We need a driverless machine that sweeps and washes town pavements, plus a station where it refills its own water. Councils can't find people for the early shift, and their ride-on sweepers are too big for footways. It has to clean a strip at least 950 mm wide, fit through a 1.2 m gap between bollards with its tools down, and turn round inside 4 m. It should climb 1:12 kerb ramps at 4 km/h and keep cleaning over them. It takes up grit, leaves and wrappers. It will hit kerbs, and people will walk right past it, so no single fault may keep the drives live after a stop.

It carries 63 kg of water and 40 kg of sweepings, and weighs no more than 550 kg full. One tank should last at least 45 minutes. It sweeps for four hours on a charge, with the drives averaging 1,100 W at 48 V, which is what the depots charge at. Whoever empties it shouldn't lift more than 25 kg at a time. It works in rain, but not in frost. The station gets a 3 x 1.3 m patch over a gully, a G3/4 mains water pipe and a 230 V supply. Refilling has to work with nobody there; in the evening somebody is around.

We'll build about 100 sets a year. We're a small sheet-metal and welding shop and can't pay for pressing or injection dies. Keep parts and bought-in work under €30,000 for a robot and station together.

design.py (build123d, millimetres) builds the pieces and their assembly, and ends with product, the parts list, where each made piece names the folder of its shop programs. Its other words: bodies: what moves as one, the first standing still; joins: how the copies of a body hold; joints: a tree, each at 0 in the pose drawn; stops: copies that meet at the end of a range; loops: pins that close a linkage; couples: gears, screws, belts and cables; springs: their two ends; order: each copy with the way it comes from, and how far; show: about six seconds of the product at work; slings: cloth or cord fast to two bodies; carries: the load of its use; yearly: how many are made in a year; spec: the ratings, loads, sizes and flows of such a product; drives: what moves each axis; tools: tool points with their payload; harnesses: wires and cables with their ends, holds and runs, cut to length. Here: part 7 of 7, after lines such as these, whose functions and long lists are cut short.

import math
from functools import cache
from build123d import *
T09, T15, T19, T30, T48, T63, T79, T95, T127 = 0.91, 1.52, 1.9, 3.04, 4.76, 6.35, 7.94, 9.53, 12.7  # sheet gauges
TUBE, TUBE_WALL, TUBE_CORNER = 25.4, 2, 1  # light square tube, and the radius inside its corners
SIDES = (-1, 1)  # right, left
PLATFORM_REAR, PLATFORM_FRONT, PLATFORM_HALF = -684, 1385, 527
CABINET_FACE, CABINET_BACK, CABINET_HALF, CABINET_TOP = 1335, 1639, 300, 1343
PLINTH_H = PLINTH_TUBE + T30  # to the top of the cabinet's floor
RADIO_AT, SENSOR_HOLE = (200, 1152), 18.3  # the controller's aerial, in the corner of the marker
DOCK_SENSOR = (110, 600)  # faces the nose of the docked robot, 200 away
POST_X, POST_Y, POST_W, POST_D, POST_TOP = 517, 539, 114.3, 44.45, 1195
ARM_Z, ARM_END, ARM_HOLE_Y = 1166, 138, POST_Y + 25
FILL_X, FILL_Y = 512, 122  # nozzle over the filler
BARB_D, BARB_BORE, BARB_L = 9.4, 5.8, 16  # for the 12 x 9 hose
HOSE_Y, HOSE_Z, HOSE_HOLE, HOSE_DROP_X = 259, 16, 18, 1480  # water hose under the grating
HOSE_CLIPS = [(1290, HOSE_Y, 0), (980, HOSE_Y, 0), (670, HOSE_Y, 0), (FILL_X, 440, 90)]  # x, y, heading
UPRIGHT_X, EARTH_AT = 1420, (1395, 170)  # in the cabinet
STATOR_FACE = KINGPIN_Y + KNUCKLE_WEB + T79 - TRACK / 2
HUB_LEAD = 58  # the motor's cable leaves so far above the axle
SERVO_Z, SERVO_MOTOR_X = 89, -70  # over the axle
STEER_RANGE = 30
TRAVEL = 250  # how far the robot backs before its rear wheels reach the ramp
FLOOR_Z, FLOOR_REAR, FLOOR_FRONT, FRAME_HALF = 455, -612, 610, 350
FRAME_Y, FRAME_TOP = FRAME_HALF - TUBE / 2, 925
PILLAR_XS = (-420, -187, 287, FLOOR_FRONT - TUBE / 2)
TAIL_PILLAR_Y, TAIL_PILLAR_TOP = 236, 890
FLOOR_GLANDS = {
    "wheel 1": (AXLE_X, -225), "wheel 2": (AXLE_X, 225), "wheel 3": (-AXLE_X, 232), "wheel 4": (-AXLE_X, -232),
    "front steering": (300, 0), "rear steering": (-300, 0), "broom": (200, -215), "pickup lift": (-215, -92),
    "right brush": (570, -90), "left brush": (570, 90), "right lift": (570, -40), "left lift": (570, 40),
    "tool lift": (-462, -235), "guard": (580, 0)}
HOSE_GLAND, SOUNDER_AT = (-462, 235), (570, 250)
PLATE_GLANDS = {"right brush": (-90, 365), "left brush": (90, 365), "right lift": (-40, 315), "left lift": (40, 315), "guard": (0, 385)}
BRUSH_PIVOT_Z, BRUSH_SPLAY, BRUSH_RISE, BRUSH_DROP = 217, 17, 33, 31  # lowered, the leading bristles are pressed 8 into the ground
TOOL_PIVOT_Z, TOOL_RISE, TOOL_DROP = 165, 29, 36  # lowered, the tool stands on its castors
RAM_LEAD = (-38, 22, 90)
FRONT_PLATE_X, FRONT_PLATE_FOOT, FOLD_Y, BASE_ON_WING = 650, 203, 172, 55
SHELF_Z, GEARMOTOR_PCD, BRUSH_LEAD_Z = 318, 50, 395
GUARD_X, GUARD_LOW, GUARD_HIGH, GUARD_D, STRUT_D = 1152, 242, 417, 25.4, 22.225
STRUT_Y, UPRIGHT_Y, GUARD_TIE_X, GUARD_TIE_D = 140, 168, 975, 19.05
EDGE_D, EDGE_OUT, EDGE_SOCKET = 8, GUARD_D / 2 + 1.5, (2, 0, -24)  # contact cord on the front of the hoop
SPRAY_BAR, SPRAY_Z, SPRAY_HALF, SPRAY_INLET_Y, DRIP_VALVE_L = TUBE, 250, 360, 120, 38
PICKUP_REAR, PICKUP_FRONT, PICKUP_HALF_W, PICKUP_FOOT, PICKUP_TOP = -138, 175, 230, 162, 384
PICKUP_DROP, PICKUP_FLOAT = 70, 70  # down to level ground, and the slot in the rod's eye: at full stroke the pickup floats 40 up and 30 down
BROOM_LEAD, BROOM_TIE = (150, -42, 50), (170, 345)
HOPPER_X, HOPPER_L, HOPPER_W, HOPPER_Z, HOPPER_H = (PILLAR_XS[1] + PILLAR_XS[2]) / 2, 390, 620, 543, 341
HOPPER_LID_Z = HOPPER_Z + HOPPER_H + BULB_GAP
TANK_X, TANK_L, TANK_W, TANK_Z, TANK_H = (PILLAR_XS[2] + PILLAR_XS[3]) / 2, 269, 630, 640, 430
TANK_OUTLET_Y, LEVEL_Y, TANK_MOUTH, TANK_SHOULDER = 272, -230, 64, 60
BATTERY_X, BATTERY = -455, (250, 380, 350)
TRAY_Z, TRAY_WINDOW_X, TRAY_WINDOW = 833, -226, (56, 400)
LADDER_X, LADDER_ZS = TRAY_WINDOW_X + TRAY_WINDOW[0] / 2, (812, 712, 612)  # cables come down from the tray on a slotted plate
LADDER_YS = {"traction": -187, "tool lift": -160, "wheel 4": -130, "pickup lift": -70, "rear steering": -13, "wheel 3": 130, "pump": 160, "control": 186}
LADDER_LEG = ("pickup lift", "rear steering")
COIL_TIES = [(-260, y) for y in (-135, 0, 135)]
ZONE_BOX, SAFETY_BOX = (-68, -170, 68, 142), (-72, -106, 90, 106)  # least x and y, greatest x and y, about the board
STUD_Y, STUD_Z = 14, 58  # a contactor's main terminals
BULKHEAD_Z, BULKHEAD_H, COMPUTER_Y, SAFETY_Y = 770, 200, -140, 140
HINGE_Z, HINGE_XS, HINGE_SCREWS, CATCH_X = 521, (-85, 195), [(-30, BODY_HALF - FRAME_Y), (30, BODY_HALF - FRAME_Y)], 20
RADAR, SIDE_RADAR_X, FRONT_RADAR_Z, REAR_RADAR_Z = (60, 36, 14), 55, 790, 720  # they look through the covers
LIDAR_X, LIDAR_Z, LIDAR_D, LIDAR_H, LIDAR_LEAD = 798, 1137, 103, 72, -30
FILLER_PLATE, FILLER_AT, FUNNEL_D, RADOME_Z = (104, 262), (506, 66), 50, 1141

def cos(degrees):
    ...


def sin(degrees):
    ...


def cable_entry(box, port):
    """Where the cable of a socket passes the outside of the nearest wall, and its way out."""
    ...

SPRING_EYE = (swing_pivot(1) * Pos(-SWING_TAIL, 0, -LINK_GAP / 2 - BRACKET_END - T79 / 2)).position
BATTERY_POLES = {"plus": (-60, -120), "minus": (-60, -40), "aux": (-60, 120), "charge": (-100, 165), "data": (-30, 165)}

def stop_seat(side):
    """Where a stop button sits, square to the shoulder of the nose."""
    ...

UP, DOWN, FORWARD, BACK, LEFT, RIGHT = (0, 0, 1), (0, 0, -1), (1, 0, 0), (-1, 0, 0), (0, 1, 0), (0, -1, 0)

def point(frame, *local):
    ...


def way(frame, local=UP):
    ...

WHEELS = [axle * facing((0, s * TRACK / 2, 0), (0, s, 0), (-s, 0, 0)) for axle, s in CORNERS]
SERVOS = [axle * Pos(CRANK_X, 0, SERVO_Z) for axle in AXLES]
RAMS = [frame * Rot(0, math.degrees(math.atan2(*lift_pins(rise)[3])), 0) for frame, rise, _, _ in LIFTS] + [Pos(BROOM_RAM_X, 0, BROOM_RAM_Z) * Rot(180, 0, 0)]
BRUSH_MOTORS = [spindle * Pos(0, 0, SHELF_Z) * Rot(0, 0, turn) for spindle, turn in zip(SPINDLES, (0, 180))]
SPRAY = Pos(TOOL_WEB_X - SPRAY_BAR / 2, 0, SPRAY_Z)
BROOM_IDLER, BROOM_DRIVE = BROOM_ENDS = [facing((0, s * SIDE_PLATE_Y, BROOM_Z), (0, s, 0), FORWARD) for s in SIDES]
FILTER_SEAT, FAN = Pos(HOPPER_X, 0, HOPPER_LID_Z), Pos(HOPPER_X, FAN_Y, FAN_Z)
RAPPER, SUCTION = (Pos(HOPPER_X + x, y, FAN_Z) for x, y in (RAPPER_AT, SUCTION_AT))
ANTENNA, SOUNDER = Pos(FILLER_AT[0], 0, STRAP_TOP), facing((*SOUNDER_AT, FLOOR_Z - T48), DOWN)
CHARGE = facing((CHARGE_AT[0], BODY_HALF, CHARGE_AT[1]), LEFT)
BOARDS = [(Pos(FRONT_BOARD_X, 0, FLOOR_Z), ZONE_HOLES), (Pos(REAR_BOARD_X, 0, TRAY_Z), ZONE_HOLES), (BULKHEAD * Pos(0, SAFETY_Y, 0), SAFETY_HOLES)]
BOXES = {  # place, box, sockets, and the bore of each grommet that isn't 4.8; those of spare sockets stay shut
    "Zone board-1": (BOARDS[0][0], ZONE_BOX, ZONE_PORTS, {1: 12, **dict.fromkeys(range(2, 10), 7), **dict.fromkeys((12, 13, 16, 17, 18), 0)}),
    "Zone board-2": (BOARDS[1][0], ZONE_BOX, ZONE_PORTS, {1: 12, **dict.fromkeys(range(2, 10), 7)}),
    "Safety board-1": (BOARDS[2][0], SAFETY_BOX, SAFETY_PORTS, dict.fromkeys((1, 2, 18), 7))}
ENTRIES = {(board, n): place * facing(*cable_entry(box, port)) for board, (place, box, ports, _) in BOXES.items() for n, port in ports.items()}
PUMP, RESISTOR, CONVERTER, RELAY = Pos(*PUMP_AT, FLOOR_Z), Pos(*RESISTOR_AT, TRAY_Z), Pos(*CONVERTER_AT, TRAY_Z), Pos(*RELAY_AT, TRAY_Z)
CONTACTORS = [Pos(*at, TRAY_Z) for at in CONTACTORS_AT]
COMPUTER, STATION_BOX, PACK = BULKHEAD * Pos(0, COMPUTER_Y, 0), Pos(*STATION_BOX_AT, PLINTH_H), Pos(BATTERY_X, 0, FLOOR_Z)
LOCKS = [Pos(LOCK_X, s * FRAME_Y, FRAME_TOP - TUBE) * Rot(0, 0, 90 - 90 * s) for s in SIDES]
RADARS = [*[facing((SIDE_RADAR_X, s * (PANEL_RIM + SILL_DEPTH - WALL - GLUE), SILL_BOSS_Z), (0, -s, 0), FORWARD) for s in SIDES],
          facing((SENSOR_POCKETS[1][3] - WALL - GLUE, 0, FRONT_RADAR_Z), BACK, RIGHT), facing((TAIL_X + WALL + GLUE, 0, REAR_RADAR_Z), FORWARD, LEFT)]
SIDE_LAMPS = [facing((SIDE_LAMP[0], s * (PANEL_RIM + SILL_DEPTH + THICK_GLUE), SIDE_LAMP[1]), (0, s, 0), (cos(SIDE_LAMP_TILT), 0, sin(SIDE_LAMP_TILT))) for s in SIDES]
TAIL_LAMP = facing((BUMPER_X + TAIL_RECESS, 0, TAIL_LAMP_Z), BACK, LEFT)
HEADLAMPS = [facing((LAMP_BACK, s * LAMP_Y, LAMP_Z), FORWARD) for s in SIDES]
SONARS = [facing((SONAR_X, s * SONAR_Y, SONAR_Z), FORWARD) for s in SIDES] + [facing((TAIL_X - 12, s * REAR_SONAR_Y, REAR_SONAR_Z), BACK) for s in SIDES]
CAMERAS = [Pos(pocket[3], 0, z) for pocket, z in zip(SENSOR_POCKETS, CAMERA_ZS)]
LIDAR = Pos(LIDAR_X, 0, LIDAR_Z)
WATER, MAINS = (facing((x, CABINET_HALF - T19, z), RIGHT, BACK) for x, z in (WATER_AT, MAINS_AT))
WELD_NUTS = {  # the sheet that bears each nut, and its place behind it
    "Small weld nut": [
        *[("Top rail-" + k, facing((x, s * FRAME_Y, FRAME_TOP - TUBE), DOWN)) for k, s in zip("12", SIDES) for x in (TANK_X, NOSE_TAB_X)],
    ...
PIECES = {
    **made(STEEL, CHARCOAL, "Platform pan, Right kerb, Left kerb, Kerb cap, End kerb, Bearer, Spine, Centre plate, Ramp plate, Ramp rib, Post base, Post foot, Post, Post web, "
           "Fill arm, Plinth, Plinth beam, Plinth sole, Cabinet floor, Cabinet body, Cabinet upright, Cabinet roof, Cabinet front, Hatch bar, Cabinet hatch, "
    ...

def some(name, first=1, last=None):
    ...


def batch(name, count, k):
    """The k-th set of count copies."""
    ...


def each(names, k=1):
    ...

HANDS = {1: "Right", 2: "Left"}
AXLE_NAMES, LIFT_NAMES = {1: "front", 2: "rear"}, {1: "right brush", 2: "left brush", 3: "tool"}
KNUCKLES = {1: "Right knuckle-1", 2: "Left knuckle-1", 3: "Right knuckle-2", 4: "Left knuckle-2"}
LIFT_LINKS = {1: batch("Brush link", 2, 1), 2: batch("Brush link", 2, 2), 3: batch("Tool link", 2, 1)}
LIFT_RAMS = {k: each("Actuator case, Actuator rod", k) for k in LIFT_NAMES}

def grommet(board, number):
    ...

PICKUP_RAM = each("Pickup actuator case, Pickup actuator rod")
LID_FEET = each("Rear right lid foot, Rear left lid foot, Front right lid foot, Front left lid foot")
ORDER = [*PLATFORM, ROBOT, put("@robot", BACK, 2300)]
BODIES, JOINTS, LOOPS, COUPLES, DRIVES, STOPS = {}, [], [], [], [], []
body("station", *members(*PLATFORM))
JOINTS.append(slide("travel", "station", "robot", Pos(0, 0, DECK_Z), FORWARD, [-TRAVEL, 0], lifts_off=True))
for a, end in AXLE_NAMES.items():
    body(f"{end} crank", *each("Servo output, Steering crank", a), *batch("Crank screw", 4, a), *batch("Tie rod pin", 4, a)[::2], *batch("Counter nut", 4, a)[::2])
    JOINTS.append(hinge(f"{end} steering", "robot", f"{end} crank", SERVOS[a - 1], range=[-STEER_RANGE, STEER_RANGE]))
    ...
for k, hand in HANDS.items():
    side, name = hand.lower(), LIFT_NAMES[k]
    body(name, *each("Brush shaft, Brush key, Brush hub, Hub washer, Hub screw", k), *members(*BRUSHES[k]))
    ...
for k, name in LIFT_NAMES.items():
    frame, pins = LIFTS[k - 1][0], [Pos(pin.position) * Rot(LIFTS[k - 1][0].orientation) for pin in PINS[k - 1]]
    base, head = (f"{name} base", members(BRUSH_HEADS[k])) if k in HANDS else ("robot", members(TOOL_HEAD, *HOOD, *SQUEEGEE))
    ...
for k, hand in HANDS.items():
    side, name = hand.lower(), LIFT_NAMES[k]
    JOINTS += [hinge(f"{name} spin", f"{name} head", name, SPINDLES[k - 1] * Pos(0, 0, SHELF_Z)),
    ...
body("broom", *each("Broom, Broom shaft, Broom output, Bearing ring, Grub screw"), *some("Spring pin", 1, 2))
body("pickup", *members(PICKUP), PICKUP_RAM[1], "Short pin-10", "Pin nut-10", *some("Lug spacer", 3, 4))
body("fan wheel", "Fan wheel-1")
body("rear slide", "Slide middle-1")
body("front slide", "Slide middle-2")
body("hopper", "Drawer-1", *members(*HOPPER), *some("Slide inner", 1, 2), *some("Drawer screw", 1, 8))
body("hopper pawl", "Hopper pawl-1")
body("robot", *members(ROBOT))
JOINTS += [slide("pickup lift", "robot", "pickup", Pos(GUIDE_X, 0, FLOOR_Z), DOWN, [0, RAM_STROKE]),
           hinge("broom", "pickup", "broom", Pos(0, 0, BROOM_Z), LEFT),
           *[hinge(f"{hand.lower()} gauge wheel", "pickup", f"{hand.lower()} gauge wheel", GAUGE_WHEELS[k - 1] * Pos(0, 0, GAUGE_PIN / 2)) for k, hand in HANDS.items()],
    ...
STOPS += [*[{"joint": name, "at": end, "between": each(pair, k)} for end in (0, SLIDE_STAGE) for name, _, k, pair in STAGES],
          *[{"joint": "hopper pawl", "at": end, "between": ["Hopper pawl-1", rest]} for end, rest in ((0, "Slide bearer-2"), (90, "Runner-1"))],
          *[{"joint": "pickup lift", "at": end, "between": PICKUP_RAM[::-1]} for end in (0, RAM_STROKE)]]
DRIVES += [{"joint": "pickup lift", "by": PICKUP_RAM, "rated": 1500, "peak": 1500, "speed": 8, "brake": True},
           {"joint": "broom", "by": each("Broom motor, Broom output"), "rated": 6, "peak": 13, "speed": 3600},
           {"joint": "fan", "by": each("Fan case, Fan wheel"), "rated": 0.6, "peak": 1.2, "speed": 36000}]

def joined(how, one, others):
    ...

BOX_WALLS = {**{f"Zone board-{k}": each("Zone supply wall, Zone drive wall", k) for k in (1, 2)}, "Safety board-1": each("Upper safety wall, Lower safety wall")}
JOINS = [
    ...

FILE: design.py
    *joined("weld", "Axle beam-2", ["Tool base-1"]), *joined("weld", "Tail rail-1", some("Tail pillar", 1, 2)), *joined("weld", "Electrics tray-1", ["Cable ladder-1"]),
    *[j for k in HANDS for j in (
        *joined("weld", f"Top rail-{k}", each("Rear pillar, Door pillar, Front pillar", k) + [f"Door pillar-{k + 2}", "Hopper lid-1"]),
        *joined("weld", f"Door pillar-{k}", [f"Belt rail-{k}", "Slide bearer-1", "Electrics tray-1"]), *joined("weld", f"Door pillar-{k + 2}", [f"Belt rail-{k}", "Slide bearer-2", "Runner-1"]),
        *joined("weld", f"Front pillar-{k}", ["Runner-2", "Bulkhead-1"]), *joined("weld", f"Rear pillar-{k}", ["Electrics tray-1"]),
        *joined("weld", f"Runner-{k}", batch("Runner stop", 2, k)), *joined("weld", f"Filter wall-{k}", each("Hopper lid, Fan plate")),
        *joined("weld", "Broom housing-1", each("Broom cheek, Funnel plate, Outrigger", k)), *joined("weld", f"Broom cheek-{k}", [f"Outrigger-{k}"]),
        *joined("weld", f"Brush head-{k}", [f"Motor shelf-{k}"]), *joined("weld", f"Brush base-{k}", each("Swing ear, Swing lever", k)), *joined("weld", "Front plate-1", [f"Swing post-{k}"]),
        *joined("weld", f"Door bar-{k}", batch("Door rib", 2, k) + batch("Stay lug", 2, k) + [f"Lock tongue-{k}"]),
        *joined("weld", f"Guard loop-{3 - k}", batch("Guard strut", 2, k) + [f"Guard upright-{k}"]), *joined("weld", f"Guard foot-{k}", batch("Guard strut", 2, k)))],
    *joined("weld", "Guard loop-1", ["Guard loop-2"]), *joined("weld", "Guard tie-1", ["Guard strut-1", "Guard strut-3"]),
    *joined("weld", "Squeegee saddle-1", some("Saddle bar", 1, 2)), *joined("weld", "Bulkhead-1", ["Canopy-1"]), *joined("weld", "Filter wall-1", ["Filter wall-2"]),
    *joined("weld", "Broom housing-1", ["Duct-1", *some("Lift lug", 3, 4)]), *joined("weld", "Squeegee post-1", each("Squeegee yoke, Squeegee saddle")),
    *[j for sheet, walls in zip(each("Floor, Electrics tray, Bulkhead"), BOX_WALLS.values()) for j in joined("weld", sheet, walls) + [[*walls, "weld"]]],
    # Projection welds
    *[[f"{name}-{k}", sheet, "weld"] for name, nuts in WELD_NUTS.items() for k, (sheet, _) in enumerate(nuts, 1)],
    # TIG welds of the stainless tool frame
    *joined("weld", "Tool head-1", each("Tool beam, Spray bar")), *joined("weld", "Squeegee mount-1", each("Tool beam, Spray bar")),
    *joined("weld", "Spray bar-1", some("Spray bar cap", 1, 2)),
    # Hot-air and spin welds in plastics
    *joined("weld", "Hopper-1", each("Standpipe, Hopper grip, Hopper web, Short hopper web")), *joined("weld", "Standpipe-1", each("Hopper web, Short hopper web")),
    *[j for k, hand in HANDS.items() for j in joined("weld", f"{hand} bin-1", batch("Bin grip", 2, k))],
    *joined("weld", "Tank-1", each("Tank outlet, Level sensor")), *joined("weld", "Riser-1", each("Riser flange, Riser collar")),
    # Bushes, pins and rubber rings
    *[j for k in KNUCKLES for j in joined("press", f"Kingpin sleeve-{k}", batch("Kingpin bush", 2, k)) + joined("press", f"Tie rod-{k}", batch("Tie rod bush", 2, k))],
    *[j for n, link in enumerate(sum(LIFT_LINKS.values(), []), 1) for j in joined("press", link, batch("Link bush", 4, n))],
    *joined("press", "Broom shaft-1", some("Spring pin", 1, 2)), *joined("press", "Riser-1", each("Riser seal, Duct cuff")), *joined("press", "Tank-1", ["Funnel seal-1"]),
    *joined("press", "End kerb-2", ["Hose sleeve-1"]), *joined("press", "Bearer-4", ["Hose sleeve-2"]), *joined("press", "Cabinet floor-1", ["Hose grommet-1"]),
    *[[f"Lid insert-{k}", foot, "press"] for k, foot in enumerate(LID_FEET, 1)],
    *joined("press", "Exhaust hose-1", each("Fan case, Exhaust vent")), *joined("clamp", "Exhaust hose-1", some("Exhaust clip", 1, 2)),
    *[[bush, ear, "press"] for k in HANDS for bush, ear in zip(batch("Swing bush", 2, k), each("Swing ear, Swing lever", k))],
    *[[grommet(board, n), BOX_WALLS[board][sum(cable_entry(box, port)[1]) > 0], "press"] for board, (_, box, ports, _) in BOXES.items() for n, port in ports.items()],
    *joined("press", "Drawer-1", some("Hopper stud", 1, 4)), *joined("rests", "Hopper-1", each("Right bin, Left bin")),
    *[[f"Door stay-{n}", f"Stay thimble-{n + end}", "tie"] for n in range(1, 5) for end in (0, 4)],
    # Methacrylate bonds of the covers, and self-adhesive tapes, seals and lamps
    *[j for k, hand in HANDS.items() for j in (
        *joined("glue", f"{hand} rear quarter-1", batch("Short boss", 2, k)), *joined("glue", f"{hand} front quarter-1", some("Short boss", 2 + 3 * k, 4 + 3 * k)),
        *joined("glue", f"{hand} sill-1", batch("Long boss", 3, k) + each("Side lamp, Radar", k)), *joined("glue", f"{hand} broom cover-1", batch("Long boss", 2, 5 + k)),
        *joined("glue", f"{hand} door-1", batch("Hinge leaf", 2, k) + each("Door strike, Door tape", k)), *joined("glue", f"Door tape-{k}", [f"Door bar-{k}", *batch("Door rib", 2, k)]),
        *joined("glue", f"Runner-{k}", batch("Tank pad", 2, k)), *joined("glue", f"{hand} wing cheek-1", [f"Reflector-{k}", "Wing deck-1"]),
        *joined("glue", f"{hand} hood-1", batch("Short boss", 2, 7 + k) + [f"Hood skirt-{k}"]),
        *joined("glue", f"{hand} hood shoulder-1", [f"{hand} hood-1", "Hood bridge-1", "Hood arch-1"]))],
    *joined("glue", "Tail panel-1", some("Short boss", 11, 14) + some("Sonar", 3, 4) + ["Exhaust vent-1", "Radar-4"]), *joined("glue", "Bumper-1", some("Long boss", 7, 10) + ["Tail lamp-1"]),
    *joined("glue", "Nose-1", each("Right nose foot, Left nose foot, Lidar boss, Right lamp pocket, Left lamp pocket, Upper sensor pocket, Lower sensor pocket") + some("Sonar", 1, 2)),
    *joined("glue", "Nose-1", each("Right nose tab, Left nose tab, Roof gutter")), *joined("glue", "Roof gutter-1", ["Roof seal-1"]),
    *joined("glue", "Right hood shoulder-1", ["Shoulder cover-1"]), *joined("glue", "Lid-1", some("Lid grip", 1, 2)),
    *joined("glue", "Lid-1", LID_FEET + each("Cap tape, Filler plate")), *joined("glue", "Riser seal-1", ["Glide ring-1"]), *joined("glue", "Tank strap-1", each("Strap liner, Antenna")),
    *joined("glue", "Lower sensor pocket-1", ["Radar-3"]), *joined("glue", "Contact edge-1", some("Guard loop", 1, 2)),
    *joined("glue", "Cap tape-1", ["Tail cap-1"]), *joined("glue", "Hopper lid-1", ["Hopper seal-1"]),
]


# ======================================================================== wiring and hoses
# 48 V traction, 23 A at work and held under 36 A: battery (40 A fuse) > two contactors in series > two zone boards, which fuse each drive at 10 A.
#     Wires (AWG8), plugs (XT90) and copper bear the main fuse's 40 A all the way to these fuses; on a slope the front board takes 33 A, or the rear one 28 A.
#     Every drive has its driver (limited to 9 A) and encoder built in, the wheels their brakes too, and takes one cable of two twisted pairs: 48 V and CAN.
#     CAN runs at 250 kbit/s, which allows stubs of 6 m each and 78 m in all.
#     Front board: wheels 1 and 2, front steering, two brushes, two brush lifts, broom. Rear board: wheels 3 and 4, rear steering, pickup lift,
#     tool lift, fan, filter rapper, pump.
# 24 V control, 5.2 A: the battery's 10 A outlet > converter > safety board, which fuses the computer (4 A), the lamps, sounder and sensors (3 A),
#     and the stop circuit with the door locks (1.5 A). The computer feeds the lidar (PoE) and the cameras (USB).
# Stop: each of the two buttons and each of the two door locks opens both channels. Each channel has its own force-guided relay and its own contactor,
#     and either takes the supply off the drives, so that the wheel brakes close. The safety board drops both when the guard's contact edge is pressed
#     or cut. Four radars watch the ground ahead, beside and behind, and the sounder warns before the robot starts or backs.
# Start: only if the mirror contacts show that both contactors and the precharge relay have dropped. Contactor 1 and the relay close first, and charge
#     the drivers through 33 ohm (1.5 A and 70 W at most); contactor 2 follows, and the relay opens. Its coil hangs on channel B, with contactor 2's.
# Charging, 15 A: the capped socket in the left rear quarter > the battery's own fused inlet. The charger's plug bridges the two pilot poles, and the BMS
#     then keeps the traction poles off. It reports this, the state of charge and its warnings over CAN. Four hours take 103 of the 125 Ah.
# Each board lies in a welded box under a gasketed lid, and each cable enters through a grommet.
# Station: 230 V > controller > 24 V for valve, water meter and dock sensor. Only the cabinet holds mains; it is earthed at its stud.

FREE_LENGTHS = {  # from end to hold to end
    "Wheel 1": [55, 360, 240], "Right brush": [55, 120, 145, 425], "Right brush lift": [55, 110, 195, 240], "Wheel 4": [55, 160, 455, 235],
    "Wheel 2": [55, 360, 240], "Left brush": [55, 120, 145, 425], "Left brush lift": [55, 110, 195, 240], "Wheel 3": [55, 160, 455, 235],
    "Broom": [55, 190, 310, 470, 160], "Front steering": [55, 190, 285, 90], "Tool lift": [55, 165, 490, 360], "Pickup lift": [55, 145, 105, 105, 160, 100],
    "Rear steering": [55, 140, 105, 105, 195, 90], "Filter rapper": [55, 380], "Fan": [55, 395], "Pump": [55, 165, 325], "Battery lead": [205],
    "Contactor link": [86], "Precharge in": [63], "Precharge link": [145], "Precharge out": [80],
    "Traction supply": [370, 125, 26, 150, 155, 240, 165, 205, 205, 295, 26], "Converter feed": [200], "Charge lead": [340],
    "Control loom": [115, 58, 360, 180, 95, 190, 205, 140, 140, 95, 185, 235, 165, 205, 205, 410, 58, 445, 135, 102, 56, 215, 61, 195, 61, 175, 61, 160, 61, 140, 61, 125, 61, 110, 61],
    "Tail lamp": [58, 480], "Battery data": [58, 165], "Left rear sonar": [58, 280], "Rear radar": [58, 355, 190], "Right rear sonar": [58, 375, 230, 190],
    "Suction sensor": [62, 300, 250], "Level sensor": [58, 270], "Right radar": [58, 185, 200, 240, 145], "Right side lamp": [58, 400, 240],
    "Right headlamp": [59, 460], "Right sonar": [59, 505], "Right stop": [59, 420], "Camera 1": [345], "Left radar": [58, 275, 145],
    "Left side lamp": [58, 400, 240], "Left headlamp": [59, 340], "Left sonar": [59, 545], "Left stop": [59, 285], "Camera 2": [335], "Front radar": [59, 440],
    "Contact edge": [59, 505, 125, 230, 135, 225], "Sounder": [59, 325], "Computer": [53, 230], "Lidar": [400], "Antenna": [145, 320],
    "Suction hose": [395, 145, 225], "Spray hose": [215, 470], "Fill hose": [940, 320, 320, 275, 1645], "Mains": [240, 335], "Earth lead": [160],
    "Fill valve": [305], "Water meter": [315], "Dock sensor": [270, 215], "Station aerial": [360, 190, 190, 315]}
HARNESSES = []


def socket(board, number):
    return {"board": board, "ref": f"J{number}", "keyed": "numbered collar", "fitted_in_place": True}


def entry(board, number):
    """The grommet by which the cable of a socket leaves its box."""
    return {"by": grommet(board, number), "at": point(ENTRIES[board, number], 0, 0, -T15), "along": way(ENTRIES[board, number])}


def outlet(copy, frame, local, out, by="lead", **more):
    return {"on": copy, "by": by, "at": point(frame, *local), "out": way(frame, out), **more}


def tie(copy, at, along):
    return {"tie": copy, "at": list(at), "along": list(along)}


def tape(copy, at, along):
    return {"by": "tape", "on": copy, "at": list(at), "along": list(along)}


def floor_gland(name):
    return {"by": f"Cable gland-{list(FLOOR_GLANDS).index(name) + 1}", "at": [*FLOOR_GLANDS[name], FLOOR_Z + 5], "along": UP}


def plate_gland(name):
    return {"by": f"Cable gland-{len(FLOOR_GLANDS) + list(PLATE_GLANDS).index(name) + 1}", "at": [FRONT_PLATE_X + 5, *PLATE_GLANDS[name]], "along": FORWARD}


def ladder_ties(name, d=7):
    return [tie("Cable ladder-1", (LADDER_X - d / 2 - 0.5, LADDER_YS[name], z), UP) for z in (LADDER_ZS if name in LADDER_LEG else LADDER_ZS[:1])]


def pillar_tie(copy, x, side, z, d):
    return tie(copy, (x, side * (FRAME_HALF - TUBE - d / 2 - 0.5), z), UP)


def belt_ties(side, d):
    return [tie(f"Belt rail-{SIDES.index(side) + 1}", (x, side * (FRAME_HALF - TUBE - d / 2 - 0.5), HINGE_Z - 15), FORWARD) for x in (-140, 55, 250)]


def harness(name, after, ends, routes, braided_from=(), **conductors):
    """A route lists ends and breakouts by name, holds, and points that the fitter leads the run past."""
    holds = {key: end for key, end in ends.items() if "along" in end}
    runs, lengths = [], iter(FREE_LENGTHS.get(name, ()))
    for route in routes:
        runs.append([])
        for k, stop in enumerate(route, 1):
            if isinstance(stop, dict):
                holds[f"h{len(holds) + 1}"] = stop
            if isinstance(stop, tuple):
                runs[-1].append(list(stop))
            else:
                runs[-1] += [stop if isinstance(stop, str) else f"h{len(holds)}"] + ([next(lengths, 0)] if k < len(route) else [])
    runs = [{"via": run, "cover": "braid"} if run[0] in braided_from else run for run in runs]
    HARNESSES.append({"name": name, "after": after, "ends": {k: e for k, e in ends.items() if k not in holds}, "holds": holds, "runs": runs, **conductors})


def cable(kind, d, start="a", end="b", cores=(), **more):
    listed = [[net, str(pin), str(pin), colour, amps] for pin, (net, colour, amps) in enumerate(cores, 1)]
    return {"kind": kind, "d": d, "from": start, "to": end, **({"cores": listed} if cores else {}), **more}


def single(name, after, start, via, end, conductor):
    harness(name, after, {"a": start, "b": end}, [["a", *via, "b"]], cables=[conductor])


CAN = [("CANH", "yellow", 0.05), ("CANL", "green", 0.05)]
WIRED, NOSE_WIRED = "Fan screw-1", "@nose"
FRONT, REAR, SAFETY = BOXES
FRONT_BOX = BOARDS[0][0]


def board_cable(name, board, number, via, end, conductor, after=WIRED):
    single(name, after, socket(board, number), [entry(board, number), *via], end, conductor)


def drive_cable(name, board, port, amps, via, end):
    cores = [(f"DRIVE{port}", "red", amps), ("GND", "black", amps), *CAN]
    board_cable(name, board, port + 1, via, end, cable("4x1 twisted pair robot cable", 7, cores=cores))


def pair(plus, minus, amps):
    return cable("2x0.5 cable", 4.8, cores=[(plus, "brown", amps), (minus, "blue", amps)])


def plug(copy, frame, local, out, by):
    return outlet(copy, frame, local, out, by, keyed="numbered collar")

def wheel_outlet(k):
    return outlet(f"Hub stator-{k}", WHEELS[k - 1], (0, HUB_LEAD, STATOR_FACE - 8), DOWN)


def ram_outlet(k, side):
    return outlet(LIFT_RAMS.get(k, PICKUP_RAM)[0], RAMS[k - 1], (RAM_LEAD[0], side * RAM_LEAD[1], RAM_LEAD[2]), (0, side, 0))


def servo_outlet(a):
    return outlet(f"Servo case-{a}", SERVOS[a - 1], (SERVO_MOTOR_X, 0, 82), UP)


def radar_plug(k):
    return plug(f"Radar-{k}", RADARS[k - 1], (RADAR[0] / 2 + 6, 0, RADAR[2] - 5), FORWARD, "M8 4")


def sonar_plug(k):
    return plug(f"Sonar-{k}", SONARS[k - 1], (0, 0, -40), DOWN, "M8 4")


for k, s, (wheel_port, brush_port, lift_port) in ((1, -1, (2, 3, 4)), (2, 1, (7, 6, 5))):
    side = HANDS[k].lower()
    drive_cable(f"Wheel {k}", FRONT, wheel_port, 5, [(562, s * 125, 545), (500, s * 215, 545), floor_gland(f"wheel {k}")], wheel_outlet(k))
    drive_cable(f"{HANDS[k]} brush", FRONT, brush_port, 1.9, [floor_gland(f"{side} brush"), plate_gland(f"{side} brush"), (850, s * 130, 360)],
                outlet(f"Brush motor-{k}", BRUSH_MOTORS[k - 1], (0, 38, BRUSH_LEAD_Z - SHELF_Z), LEFT))
    drive_cable(f"{HANDS[k]} brush lift", FRONT, lift_port, 0.5, [floor_gland(f"{side} lift"), plate_gland(f"{side} lift")], ram_outlet(k, -s))
    drive_cable(f"Wheel {5 - k}", REAR, wheel_port, 5, [*ladder_ties(f"wheel {5 - k}"), (-310, s * 228, 620), floor_gland(f"wheel {5 - k}")], wheel_outlet(5 - k))
drive_cable("Broom", FRONT, 1, 5, [(545, -135, 520), tape("Zone supply wall-1", point(FRONT_BOX, 20, ZONE_BOX[1] - 3.7, 55), FORWARD), floor_gland("broom"),
                                   tie("Broom housing-1", (PICKUP_FRONT + 4, *BROOM_TIE), LEFT)], outlet("Broom motor-1", BROOM_DRIVE, BROOM_LEAD, FORWARD))
drive_cable("Front steering", FRONT, 8, 1.5, [(545, 122, 505), tape("Zone drive wall-1", point(FRONT_BOX, 0, ZONE_BOX[3] + 3.7, 30), FORWARD), (330, 110, 515),
                                              floor_gland("front steering")], servo_outlet(1))
drive_cable("Tool lift", REAR, 1, 0.5, [*ladder_ties("tool lift"), (-320, -235, 700), floor_gland("tool lift")], ram_outlet(3, 1))
drive_cable("Pickup lift", REAR, 3, 0.5, [*ladder_ties("pickup lift"), floor_gland("pickup lift")], ram_outlet(4, 1))
drive_cable("Rear steering", REAR, 4, 1.5, [*ladder_ties("rear steering"), floor_gland("rear steering")], servo_outlet(2))
drive_cable("Filter rapper", REAR, 5, 0.8, [(-200, -40, 950), (-90, -90, 1035)], outlet("Filter rapper-1", RAPPER, (-36, 0, 40), BACK))
drive_cable("Fan", REAR, 6, 7, [(-215, 85, 935), (-130, 125, 1060)], outlet("Fan case-1", FAN, (-60, 0, 108), BACK))
drive_cable("Pump", REAR, 8, 0.6, [*ladder_ties("pump"), (-265, 190, 735)], outlet("Pump-1", PUMP, (0, -22, 80), UP))

POLE_Z = BATTERY[2] + 10


def stud(k, side, out, above=0):
    return outlet(f"Contactor-{k}", CONTACTORS[k - 1], (0, side * STUD_Y, STUD_Z + above), out, "ring M8", row=UP)


harness("Battery lead", WIRED, {"pack": outlet("Battery-1", PACK, (*BATTERY_POLES["plus"], POLE_Z), RIGHT, "ring M8", row=UP), "contactor": stud(1, 1, BACK)},
        [["pack", "contactor"]], wires=[["BATTERY", "pack.1", "contactor.1", "AWG8 silicone red", 40]])
harness("Contactor link", WIRED, {"first": stud(1, -1, FORWARD), "second": stud(2, -1, BACK)},
        [["first", "second"]], wires=[["LINK", "first.1", "second.1", "AWG8 silicone red", 40]])
RELAY_BLADES = [outlet("Precharge relay-1", RELAY, (s * 12, 0, 34), UP, "spade 6.3") for s in SIDES]
RESISTOR_LEADS = [outlet("Precharge resistor-1", RESISTOR, (0, s * 24, 24), UP) for s in SIDES]
for name, net, start, end in (("Precharge in", "LINK", stud(1, -1, RIGHT, 3), RELAY_BLADES[0]), ("Precharge link", "PRECHARGE", RELAY_BLADES[1], RESISTOR_LEADS[0]),
                              ("Precharge out", "+48V", stud(2, 1, FORWARD, 3), RESISTOR_LEADS[1])):
    harness(name, WIRED, {"a": start, "b": end}, [["a", "b"]], wires=[[net, "a.1", "b.1", "2.5 mm2 silicone red", 1.5]])
harness("Traction supply", WIRED,
        {"pack": outlet("Battery-1", PACK, (*BATTERY_POLES["minus"], POLE_Z), FORWARD, "ring M8", row=UP), "contactor": stud(2, 1, BACK),
         "rear": socket(REAR, 1), "front": socket(FRONT, 1), "fork": {"at": [-285, -192, 930], "along": FORWARD}},
        [["pack", (-440, -120, 850), (-420, -192, 915), "fork"], ["contactor", (-335, -215, 910), "fork"], ["rear", entry(REAR, 1), (-355, -205, 885), "fork"],
         ["fork", *ladder_ties("traction", 12), pillar_tie("Door pillar-1", PILLAR_XS[1] - 5, -1, 640, 12), *belt_ties(-1, 12), (400, -285, 480), entry(FRONT, 1), "front"]],
        wires=[[net, f"{source}.1", f"{zone}.{pin}", f"AWG8 silicone {colour}", amps]
               for zone, amps in (("front", 33), ("rear", 28)) for net, source, pin, colour in (("+48V", "contactor", 2, "red"), ("GND", "pack", 1, "black"))])
single("Converter feed", WIRED, outlet("Battery-1", PACK, (*BATTERY_POLES["aux"], POLE_Z), UP, "M12 power 2", keyed="T-coded"), [],
       outlet("Converter-1", CONVERTER, (-58, 22, 20), BACK), cable("2x1 cable", 6, cores=[("AUX48", "brown", 2.9), ("GND", "blue", 2.9)]))
single("Charge lead", WIRED, outlet("Battery-1", PACK, (*BATTERY_POLES["charge"], POLE_Z), UP, "M12 power 4", keyed="L-coded", amps=16, mm2=2.5), [(-520, 230, 920), (-490, 275, 800)],
       outlet("Charge socket-1", CHARGE, (0, 0, -24), DOWN),
       cable("4x2.5 cable", 9, cores=[("CHARGE", "brown", 15), ("PILOT", "white 0.5 mm2", 0.01), ("GND", "blue", 15), ("PILOT_RETURN", "black 0.5 mm2", 0.01)]))

CHANNEL_COLOURS = ("brown", "white", "blue", "black")
STOP_CHAIN = [("SAFE", "SAFE"), ("LINK_A", "LINK_B"), ("BUTTONS_A", "BUTTONS_B"), ("DOOR_A", "DOOR_B"), ("STOP_A", "STOP_B")]  # two buttons, then two doors
LOOM_PORTS = (1, 3, 4, 9, 13, 14, 15, 16)


def stop_cores(k):
    """To and from both contacts of the k-th switch in the stop chain."""
    nets = [net for channel in zip(*STOP_CHAIN[k - 1:k + 1]) for net in channel]
    return [(net, colour, 0.03) for net, colour in zip(nets, CHANNEL_COLOURS)]


harness("Control loom", WIRED,
        {"converter": outlet("Converter-1", CONVERTER, (58, -22, 20), FORWARD), "rear": socket(REAR, 10), "front": socket(FRONT, 10),
         **{f"coil {k}": outlet(f"Contactor-{k}", place, (0, 28, 15), LEFT) for k, place in enumerate(CONTACTORS, 1)},
         "relay": outlet("Precharge relay-1", RELAY, (0, 15, 15), LEFT),
         **{f"lock {k}": outlet(f"Door lock-{k}", LOCKS[k - 1], (s * 22, -12, -22), RIGHT) for k, s in zip(HANDS, SIDES)},
         **{f"J{n}": socket(SAFETY, n) for n in LOOM_PORTS},
         **{f"tray {k}": tie("Electrics tray-1", (*at, TRAY_Z + 6.3), LEFT) for k, at in enumerate(COIL_TIES, 1)},
         "window": ladder_ties("control", 18)[0], "pillar": pillar_tie("Front pillar-2", PILLAR_XS[3] + 8, 1, 530, 19),
         "fan": {"at": [670, 235, 590], "along": RIGHT}},
        [["converter", "window"], ["rear", entry(REAR, 10), (-445, 130, 885), (-400, 162, 850), (-270, 165, 860), "window"],
         ["coil 1", (-350, -192, 837), "tray 1"], ["coil 2", "tray 1"], ["relay", (-325, -215, 840), "tray 1"], ["lock 1", (-242, -250, 850), "tray 1"],
         ["tray 1", "tray 2", "tray 3", "window"], ["lock 2", "window"],
         ["window", pillar_tie("Door pillar-2", PILLAR_XS[1] - 7, 1, 640, 18), *belt_ties(1, 18), "pillar"],
         ["front", entry(FRONT, 10), (342, 135, 540), (470, 280, 485), "pillar"], ["pillar", "fan"], *[["fan", entry(SAFETY, n), f"J{n}"] for n in LOOM_PORTS]],
        braided_from=["window", "pillar"],
        cables=[cable("2x1.5 cable", 7, "converter", "J1", [("+24V", "brown", 5.2), ("GND", "blue", 5.2)]),
                *[cable("4x0.25 cable", 4.8, coil, port, list(zip(nets, CHANNEL_COLOURS, (0.25, 0.25, 0.01, 0.01))))
                  for coil, port, *nets in (("coil 1", "J9", "COIL_A", "RETURN_A", "SAFE", "MIRROR_A"), ("coil 2", "J13", "COIL_B", "RETURN_B", "MIRROR_A", "MIRROR_B"),
                                            ("relay", "J14", "COIL_B", "RETURN_C", "MIRROR_B", "MIRROR"))],
                *[cable("6x0.14 cable", 4.8, f"lock {k}", f"J{14 + k}", [*stop_cores(2 + k), ("SAFE", "pink", 0.1), ("LOCKS", "grey", 0.1)]) for k in HANDS],
                *[cable("4x0.25 twisted pair cable", 4.8, port, zone, [*CAN[::-1], (f"{net}>AUX_RETURN", "blue", 0.3), ("AUX", "brown", 0.6)])
                  for port, zone, net in (("J3", "front", "LEVEL"), ("J4", "rear", "TAIL_LAMPS"))]])

BUS_CABLE = cable("4x0.25 twisted pair cable", 4.8, cores=[("AUX", "brown", 0.1), ("GND", "blue", 0.1), *CAN])
board_cable("Tail lamp", REAR, 12, [(-520, -15, 870), (-595, -5, 780)], outlet("Tail lamp-1", TAIL_LAMP, (0, 0, -10), DOWN), pair("AUX", "AUX_RETURN", 0.2), "@bumper")
board_cable("Battery data", REAR, 14, [(-425, 185, 912)], outlet("Battery-1", PACK, (*BATTERY_POLES["data"], POLE_Z), UP, "M12 4", keyed="A-coded"), BUS_CABLE)
board_cable("Left rear sonar", REAR, 15, [(-420, 205, 900), (-510, 205, 830)], sonar_plug(4), BUS_CABLE)
board_cable("Rear radar", REAR, 16, [(-420, 225, 905), (-540, 225, 810), tie("Tail pillar-2", (FLOOR_REAR + TUBE + 2.9, TAIL_PILLAR_Y - 8, 760), UP), (-605, 160, REAR_RADAR_Z)],
            radar_plug(4), BUS_CABLE)
board_cable("Right rear sonar", REAR, 17, [(-390, 215, 935), (-540, 195, 935), *[tie("Tail rail-1", (FLOOR_REAR + TUBE + 2.9, y, TAIL_PILLAR_TOP + TUBE / 2), LEFT) for y in (120, -100)],
                                          (-535, -190, 860)], sonar_plug(3), BUS_CABLE)
board_cable("Suction sensor", REAR, 18, [(-260, 185, 915), tape("Hopper lid-1", (-130, 50, HOPPER_LID_Z + T48 + 2.6), LEFT), (-115, -30, 1010)],
            outlet("Suction sensor-1", SUCTION, (0, 0, 36), UP), BUS_CABLE)
board_cable("Level sensor", FRONT, 11, [(340, -100, 535), (400, -205, 548)], plug("Level sensor-1", Pos(TANK_X, LEVEL_Y, TANK_Z), (0, 0, -26), DOWN, "M8 2"),
            pair("AUX", "AUX_RETURN", 0.02))
for k, s in zip(HANDS, SIDES):
    behind_box = [(375, 175, 500), *[tape("Zone supply wall-1", point(FRONT_BOX, ZONE_BOX[0] - 2.6, y, 15), LEFT) for y in (70, -120)]]
    board_cable(f"{HANDS[k]} radar", FRONT, 13 + k, [*(behind_box, [(385, 200, 495)])[k - 1], tape("Floor-1", (235, s * 295, FLOOR_Z + 2.6), (cos(40), -s * sin(40), 0))],
                radar_plug(k), BUS_CABLE)
    board_cable(f"{HANDS[k]} side lamp", REAR, 9 + 2 * k, [(-455, s * 150, 880), pillar_tie(f"Rear pillar-{k}", PILLAR_XS[0] - 9, s, 700, 4.8)],
                outlet(f"Side lamp-{k}", SIDE_LAMPS[k - 1], (-20, 0, -8), DOWN), pair("AUX", "AUX_RETURN", 0.05))
    board_cable(f"{HANDS[k]} headlamp", SAFETY, 9 + k, [], plug(f"Headlamp-{k}", HEADLAMPS[k - 1], (0, 0, -14), DOWN, "M8 2"), pair("AUX", "HEADLAMPS", 0.5))
    board_cable(f"{HANDS[k]} sonar", SAFETY, 4 + k, [], sonar_plug(k), BUS_CABLE)
    board_cable(f"{HANDS[k]} stop", SAFETY, 6 + k, [((750, -60, 860), (740, 255, 860))[k - 1]], plug(f"Stop contacts-{k}", stop_seat(s), (0, 0, -47), DOWN, "M12 4"),
                cable("4x0.25 cable", 4.8, cores=stop_cores(k)))
    single(f"Camera {k}", NOSE_WIRED, outlet("Computer-1", COMPUTER, (20 * k - 55, 70, 62), UP, "USB-A", row=LEFT), [], outlet(f"Camera-{k}", CAMERAS[k - 1], (-8, 0, 0), BACK),
           cable("USB cable", 4, amps=0.4))
board_cable("Front radar", SAFETY, 17, [(930, -100, 780)], radar_plug(3), BUS_CABLE)
board_cable("Contact edge", SAFETY, 18, [(650, 275, 720), (630, 220, 630), (590, 30, 560), floor_gland("guard"), plate_gland("guard"),
                                         *[{**tie("Guard strut-4", (x, STRUT_Y - STRUT_D / 2 - 4, GUARD_HIGH), FORWARD), "after": "@guard"} for x in (820, 950)]],
            {**plug("Contact edge-1", Pos(GUARD_X, 0, GUARD_HIGH), EDGE_SOCKET, BACK, "M12 2"), "after": "@guard"},
            cable("2x0.75 PUR cable", 7, cores=[("EDGE", "brown", 0.001), ("GND", "blue", 0.001)]))
board_cable("Sounder", SAFETY, 19, [(675, 272, 690), (590, 262, 580)], outlet("Sounder-1", SOUNDER, (0, 0, -12), DOWN), pair("AUX", "SOUNDER", 0.1))
board_cable("Computer", SAFETY, 2, [(688, -15, 700), (675, -45, 640)], outlet("Computer-1", COMPUTER, (65, 50, 35), FORWARD, "pluggable 5.08 4", row=LEFT),
            cable("4x0.75 twisted pair cable", 7, cores=[("COMPUTER", "brown", 2.3), ("GND", "blue", 2.3), *CAN]))
single("Lidar", NOSE_WIRED, outlet("Computer-1", COMPUTER, (-40, 30, 62), UP, "RJ45", row=LEFT, fitted_in_place=True), [], outlet("Lidar base-1", LIDAR, (LIDAR_LEAD, 0, -8), DOWN),
       cable("Cat6 cable", 6, amps=0.3))
single("Antenna", WIRED, outlet("Computer-1", COMPUTER, (-40, -10, 62), UP, "SMA"), [(730, -140, 840), tape("Canopy-1", (670, -120, BULKHEAD_Z + BULKHEAD_H / 2 - 3.4), FORWARD), (615, -40, 1040)],
       outlet("Antenna-1", ANTENNA, (36, 0, 8), FORWARD, "SMA", after="@strap"), cable("coax", 2.8))

single("Suction hose", "Pump screw-1", outlet("Tank outlet-1", Pos(TANK_X, TANK_OUTLET_Y, TANK_Z), (0, 0, -22), DOWN, "fitting", after="@tank"),
       [(PILLAR_XS[2], 295, 490), *[tie("Belt rail-2", (x, FRAME_Y - 4, HINGE_Z - TUBE - 7.5), FORWARD) for x in (130, -10)]],
       outlet("Pump-1", PUMP, (92, 0, 50), FORWARD, "fitting"), cable("PU hose 10x8", 10))
single("Spray hose", WIRED, outlet("Pump-1", PUMP, (10, 0, 82), BACK, "fitting"), [{"by": "Hose gland-1", "at": [*HOSE_GLAND, FLOOR_Z + 5], "along": UP}],
       outlet("Drip valve-1", SPRAY, (SPRAY_BAR / 2 + DRIP_VALVE_L, SPRAY_INLET_Y, 0), FORWARD, "fitting"), cable("PU hose 10x8", 10))

STATION_WIRED = "Fill valve-1"
single("Fill hose", STATION_WIRED, outlet("Fill valve-1", WATER, (0, 0, 252 + BARB_L), UP, "fitting"),
       [(1600, -35, 220), (1590, 30, 320), (1520, 190, 330), (HOSE_DROP_X, HOSE_Y, 220), (HOSE_DROP_X, HOSE_Y, PLINTH_H), (PLATFORM_FRONT + TUBE, HOSE_Y, HOSE_Z),
        *[{"by": f"Hose clip-{k}", "at": [x, y, HOSE_Z], "along": LEFT if heading else FORWARD} for k, (x, y, heading) in enumerate(HOSE_CLIPS, 1)],
        (FILL_X, PLATFORM_HALF, HOSE_Z), (FILL_X, POST_Y + 30, 70),
        *[(FILL_X, POST_Y + 18, z) for z in (250, 600, 950)], (FILL_X, POST_Y + 34, ARM_Z - 45), (FILL_X, ARM_HOLE_Y, ARM_Z - TUBE / 2),
        *[(FILL_X, y, ARM_Z + 3) for y in (POST_Y - 5, 420, 300)]],
       outlet("Fill head-1", Pos(FILL_X, ARM_END, ARM_Z), (0, 18 + BARB_L, 3), LEFT, "fitting"), cable("PU hose 12x9", 12))
single("Mains", STATION_WIRED, outlet("Station controller-1", STATION_BOX, (-30, -60, 200), UP, "M12 power 3", keyed="S-coded"),
       [tie("Cabinet upright-1", (UPRIGHT_X + TUBE / 2 + 4, 0, 300), UP)], outlet("Mains inlet-1", MAINS, (0, 0, 24), UP), cable("3x1 cable", 7, cores=[("L", "brown", 0.3), ("N", "blue", 0.3), ("PE", "green-yellow", 0)]))
harness("Earth lead", STATION_WIRED,
        {"inlet": outlet("Mains inlet-1", MAINS, (0, 8, 16), LEFT),
         "stud": outlet("Earth stud-1", Pos(*EARTH_AT, PLINTH_H), (0, 0, 3), LEFT, "ring M5", row=UP)},
        [["inlet", "stud"]], wires=[["PE", "inlet.1", "stud.1", "1.5 mm2 green-yellow"]])
SENSOR_CABLE = cable("3x0.25 cable", 4.5, cores=[("+24V", "brown", 0.05), ("0V", "blue", 0.05), ("SIGNAL", "black", 0.01)])
single("Fill valve", STATION_WIRED, outlet("Station controller-1", STATION_BOX, (-30, 10, 200), UP, "M12 2", keyed="A-coded"), [],
       outlet("Fill valve-1", WATER, (18, -50, 210), FORWARD), pair("VALVE", "0V", 0.35))
single("Water meter", STATION_WIRED, outlet("Station controller-1", STATION_BOX, (30, 50, 200), UP, "M8 3"), [(1540, 60, 290)], outlet("Flow meter-1", WATER, (0, -37, 138), RIGHT), SENSOR_CABLE)
single("Dock sensor", STATION_WIRED, outlet("Station controller-1", STATION_BOX, (30, -30, 200), UP, "M12 3", keyed="B-coded"),
       [tie("Cabinet upright-1", (UPRIGHT_X + TUBE / 2 + 2.8, 0, 490), UP), (1440, 70, 580)], outlet("Dock sensor-1", Pos(CABINET_FACE, *DOCK_SENSOR), (35, 0, 0), FORWARD), SENSOR_CABLE)
single("Station aerial", STATION_WIRED, outlet("Station controller-1", STATION_BOX, (-30, 50, 200), UP, "SMA"),
       [tie("Cabinet upright-1", (UPRIGHT_X + TUBE / 2 + 2, 0, z), UP) for z in (640, 820, 1000)],
       outlet("Station aerial-1", Pos(CABINET_FACE - T19, *RADIO_AT), (20, 0, 0), FORWARD), cable("coax", 2.8))


# ======================================================================== product

LOWERED = {"right brush lift": BRUSH_DROP, "left brush lift": BRUSH_DROP, "tool lift": TOOL_DROP, "pickup lift": PICKUP_DROP}
SWUNG_OUT = {"right brush swing": 0, "left brush swing": 0}
SHOW = [
    {"move": {"travel": -TRAVEL}, "seconds": 1},
    {"move": LOWERED, "seconds": 1},
    {"move": {"travel": 0, "right brush spin": 1080, "left brush spin": -1080, "broom": -1440, "fan": 3600}, "seconds": 2, "steady": True},
    {"move": {joint: 0 for joint in LOWERED}, "seconds": 0.8},
    {"move": {"front steering": STEER_RANGE, "rear steering": -STEER_RANGE}, "seconds": 0.7},
    {"move": {"front steering": 0, "rear steering": 0}, "seconds": 0.7}]

product = {
    "name": "Autonomous sweeper with refill station",
    "yearly": 100,
    "pieces": PIECES,
    "bodies": BODIES,
    "joins": JOINS,
    "joints": JOINTS,
    "stops": STOPS,
    "loops": LOOPS,
    "couples": COUPLES,
    "springs": [{"copy": "Swing spring-1", **{end: [f"{LIFT_NAMES[k]} base", [SPRING_EYE.X, s * SPRING_EYE.Y, SPRING_EYE.Z]] for end, k, s in zip(("from", "to"), HANDS, SIDES)}}],
    "slings": [[stay, "robot", f"{hand.lower()} door"] for k, hand in HANDS.items() for stay in batch("Door stay", 2, k)],
    "drives": DRIVES,
    "tools": [{"on": "Hopper-1", "at": [HOPPER_X, 0, HOPPER_Z + HOPPER_H / 2], "payload_kg": 40}, {"on": "Tank-1", "at": [TANK_X, 0, TANK_Z + TANK_H / 2], "payload_kg": 63}],
    "harnesses": HARNESSES,
    "order": ORDER,
    "carries": [{"on": ["Tank-1"], "newtons": 630}, {"on": ["Hopper-1"], "newtons": 400}],
    "show": [{**step, "move": {**step["move"], **SWUNG_OUT}} for step in SHOW],
    "spec": {
        "grams": 490000,
        "volts": 48, "watts": 1100, "run_hours": 4,
        "flows": [
            {"of": "water", "bar": 4, "bore": 5, "in": point(WATER, 0, 0, -28), "out": [FILL_X, FILL_Y, ARM_Z - 14]},
            {"of": "water", "bar": 0, "bore": 5, "in": [FILL_X, FILL_Y, RADOME_Z - 10], "out": [TANK_X, TANK_OUTLET_Y, TANK_Z - 20]},
            {"of": "water", "bar": 4, "bore": 1.5, "in": point(SPRAY, SPRAY_BAR / 2 + DRIP_VALVE_L - 2, SPRAY_INLET_Y, 0), "out": point(SPRAY, 0, 0, -SPRAY_BAR / 2 - 9)}]},
}
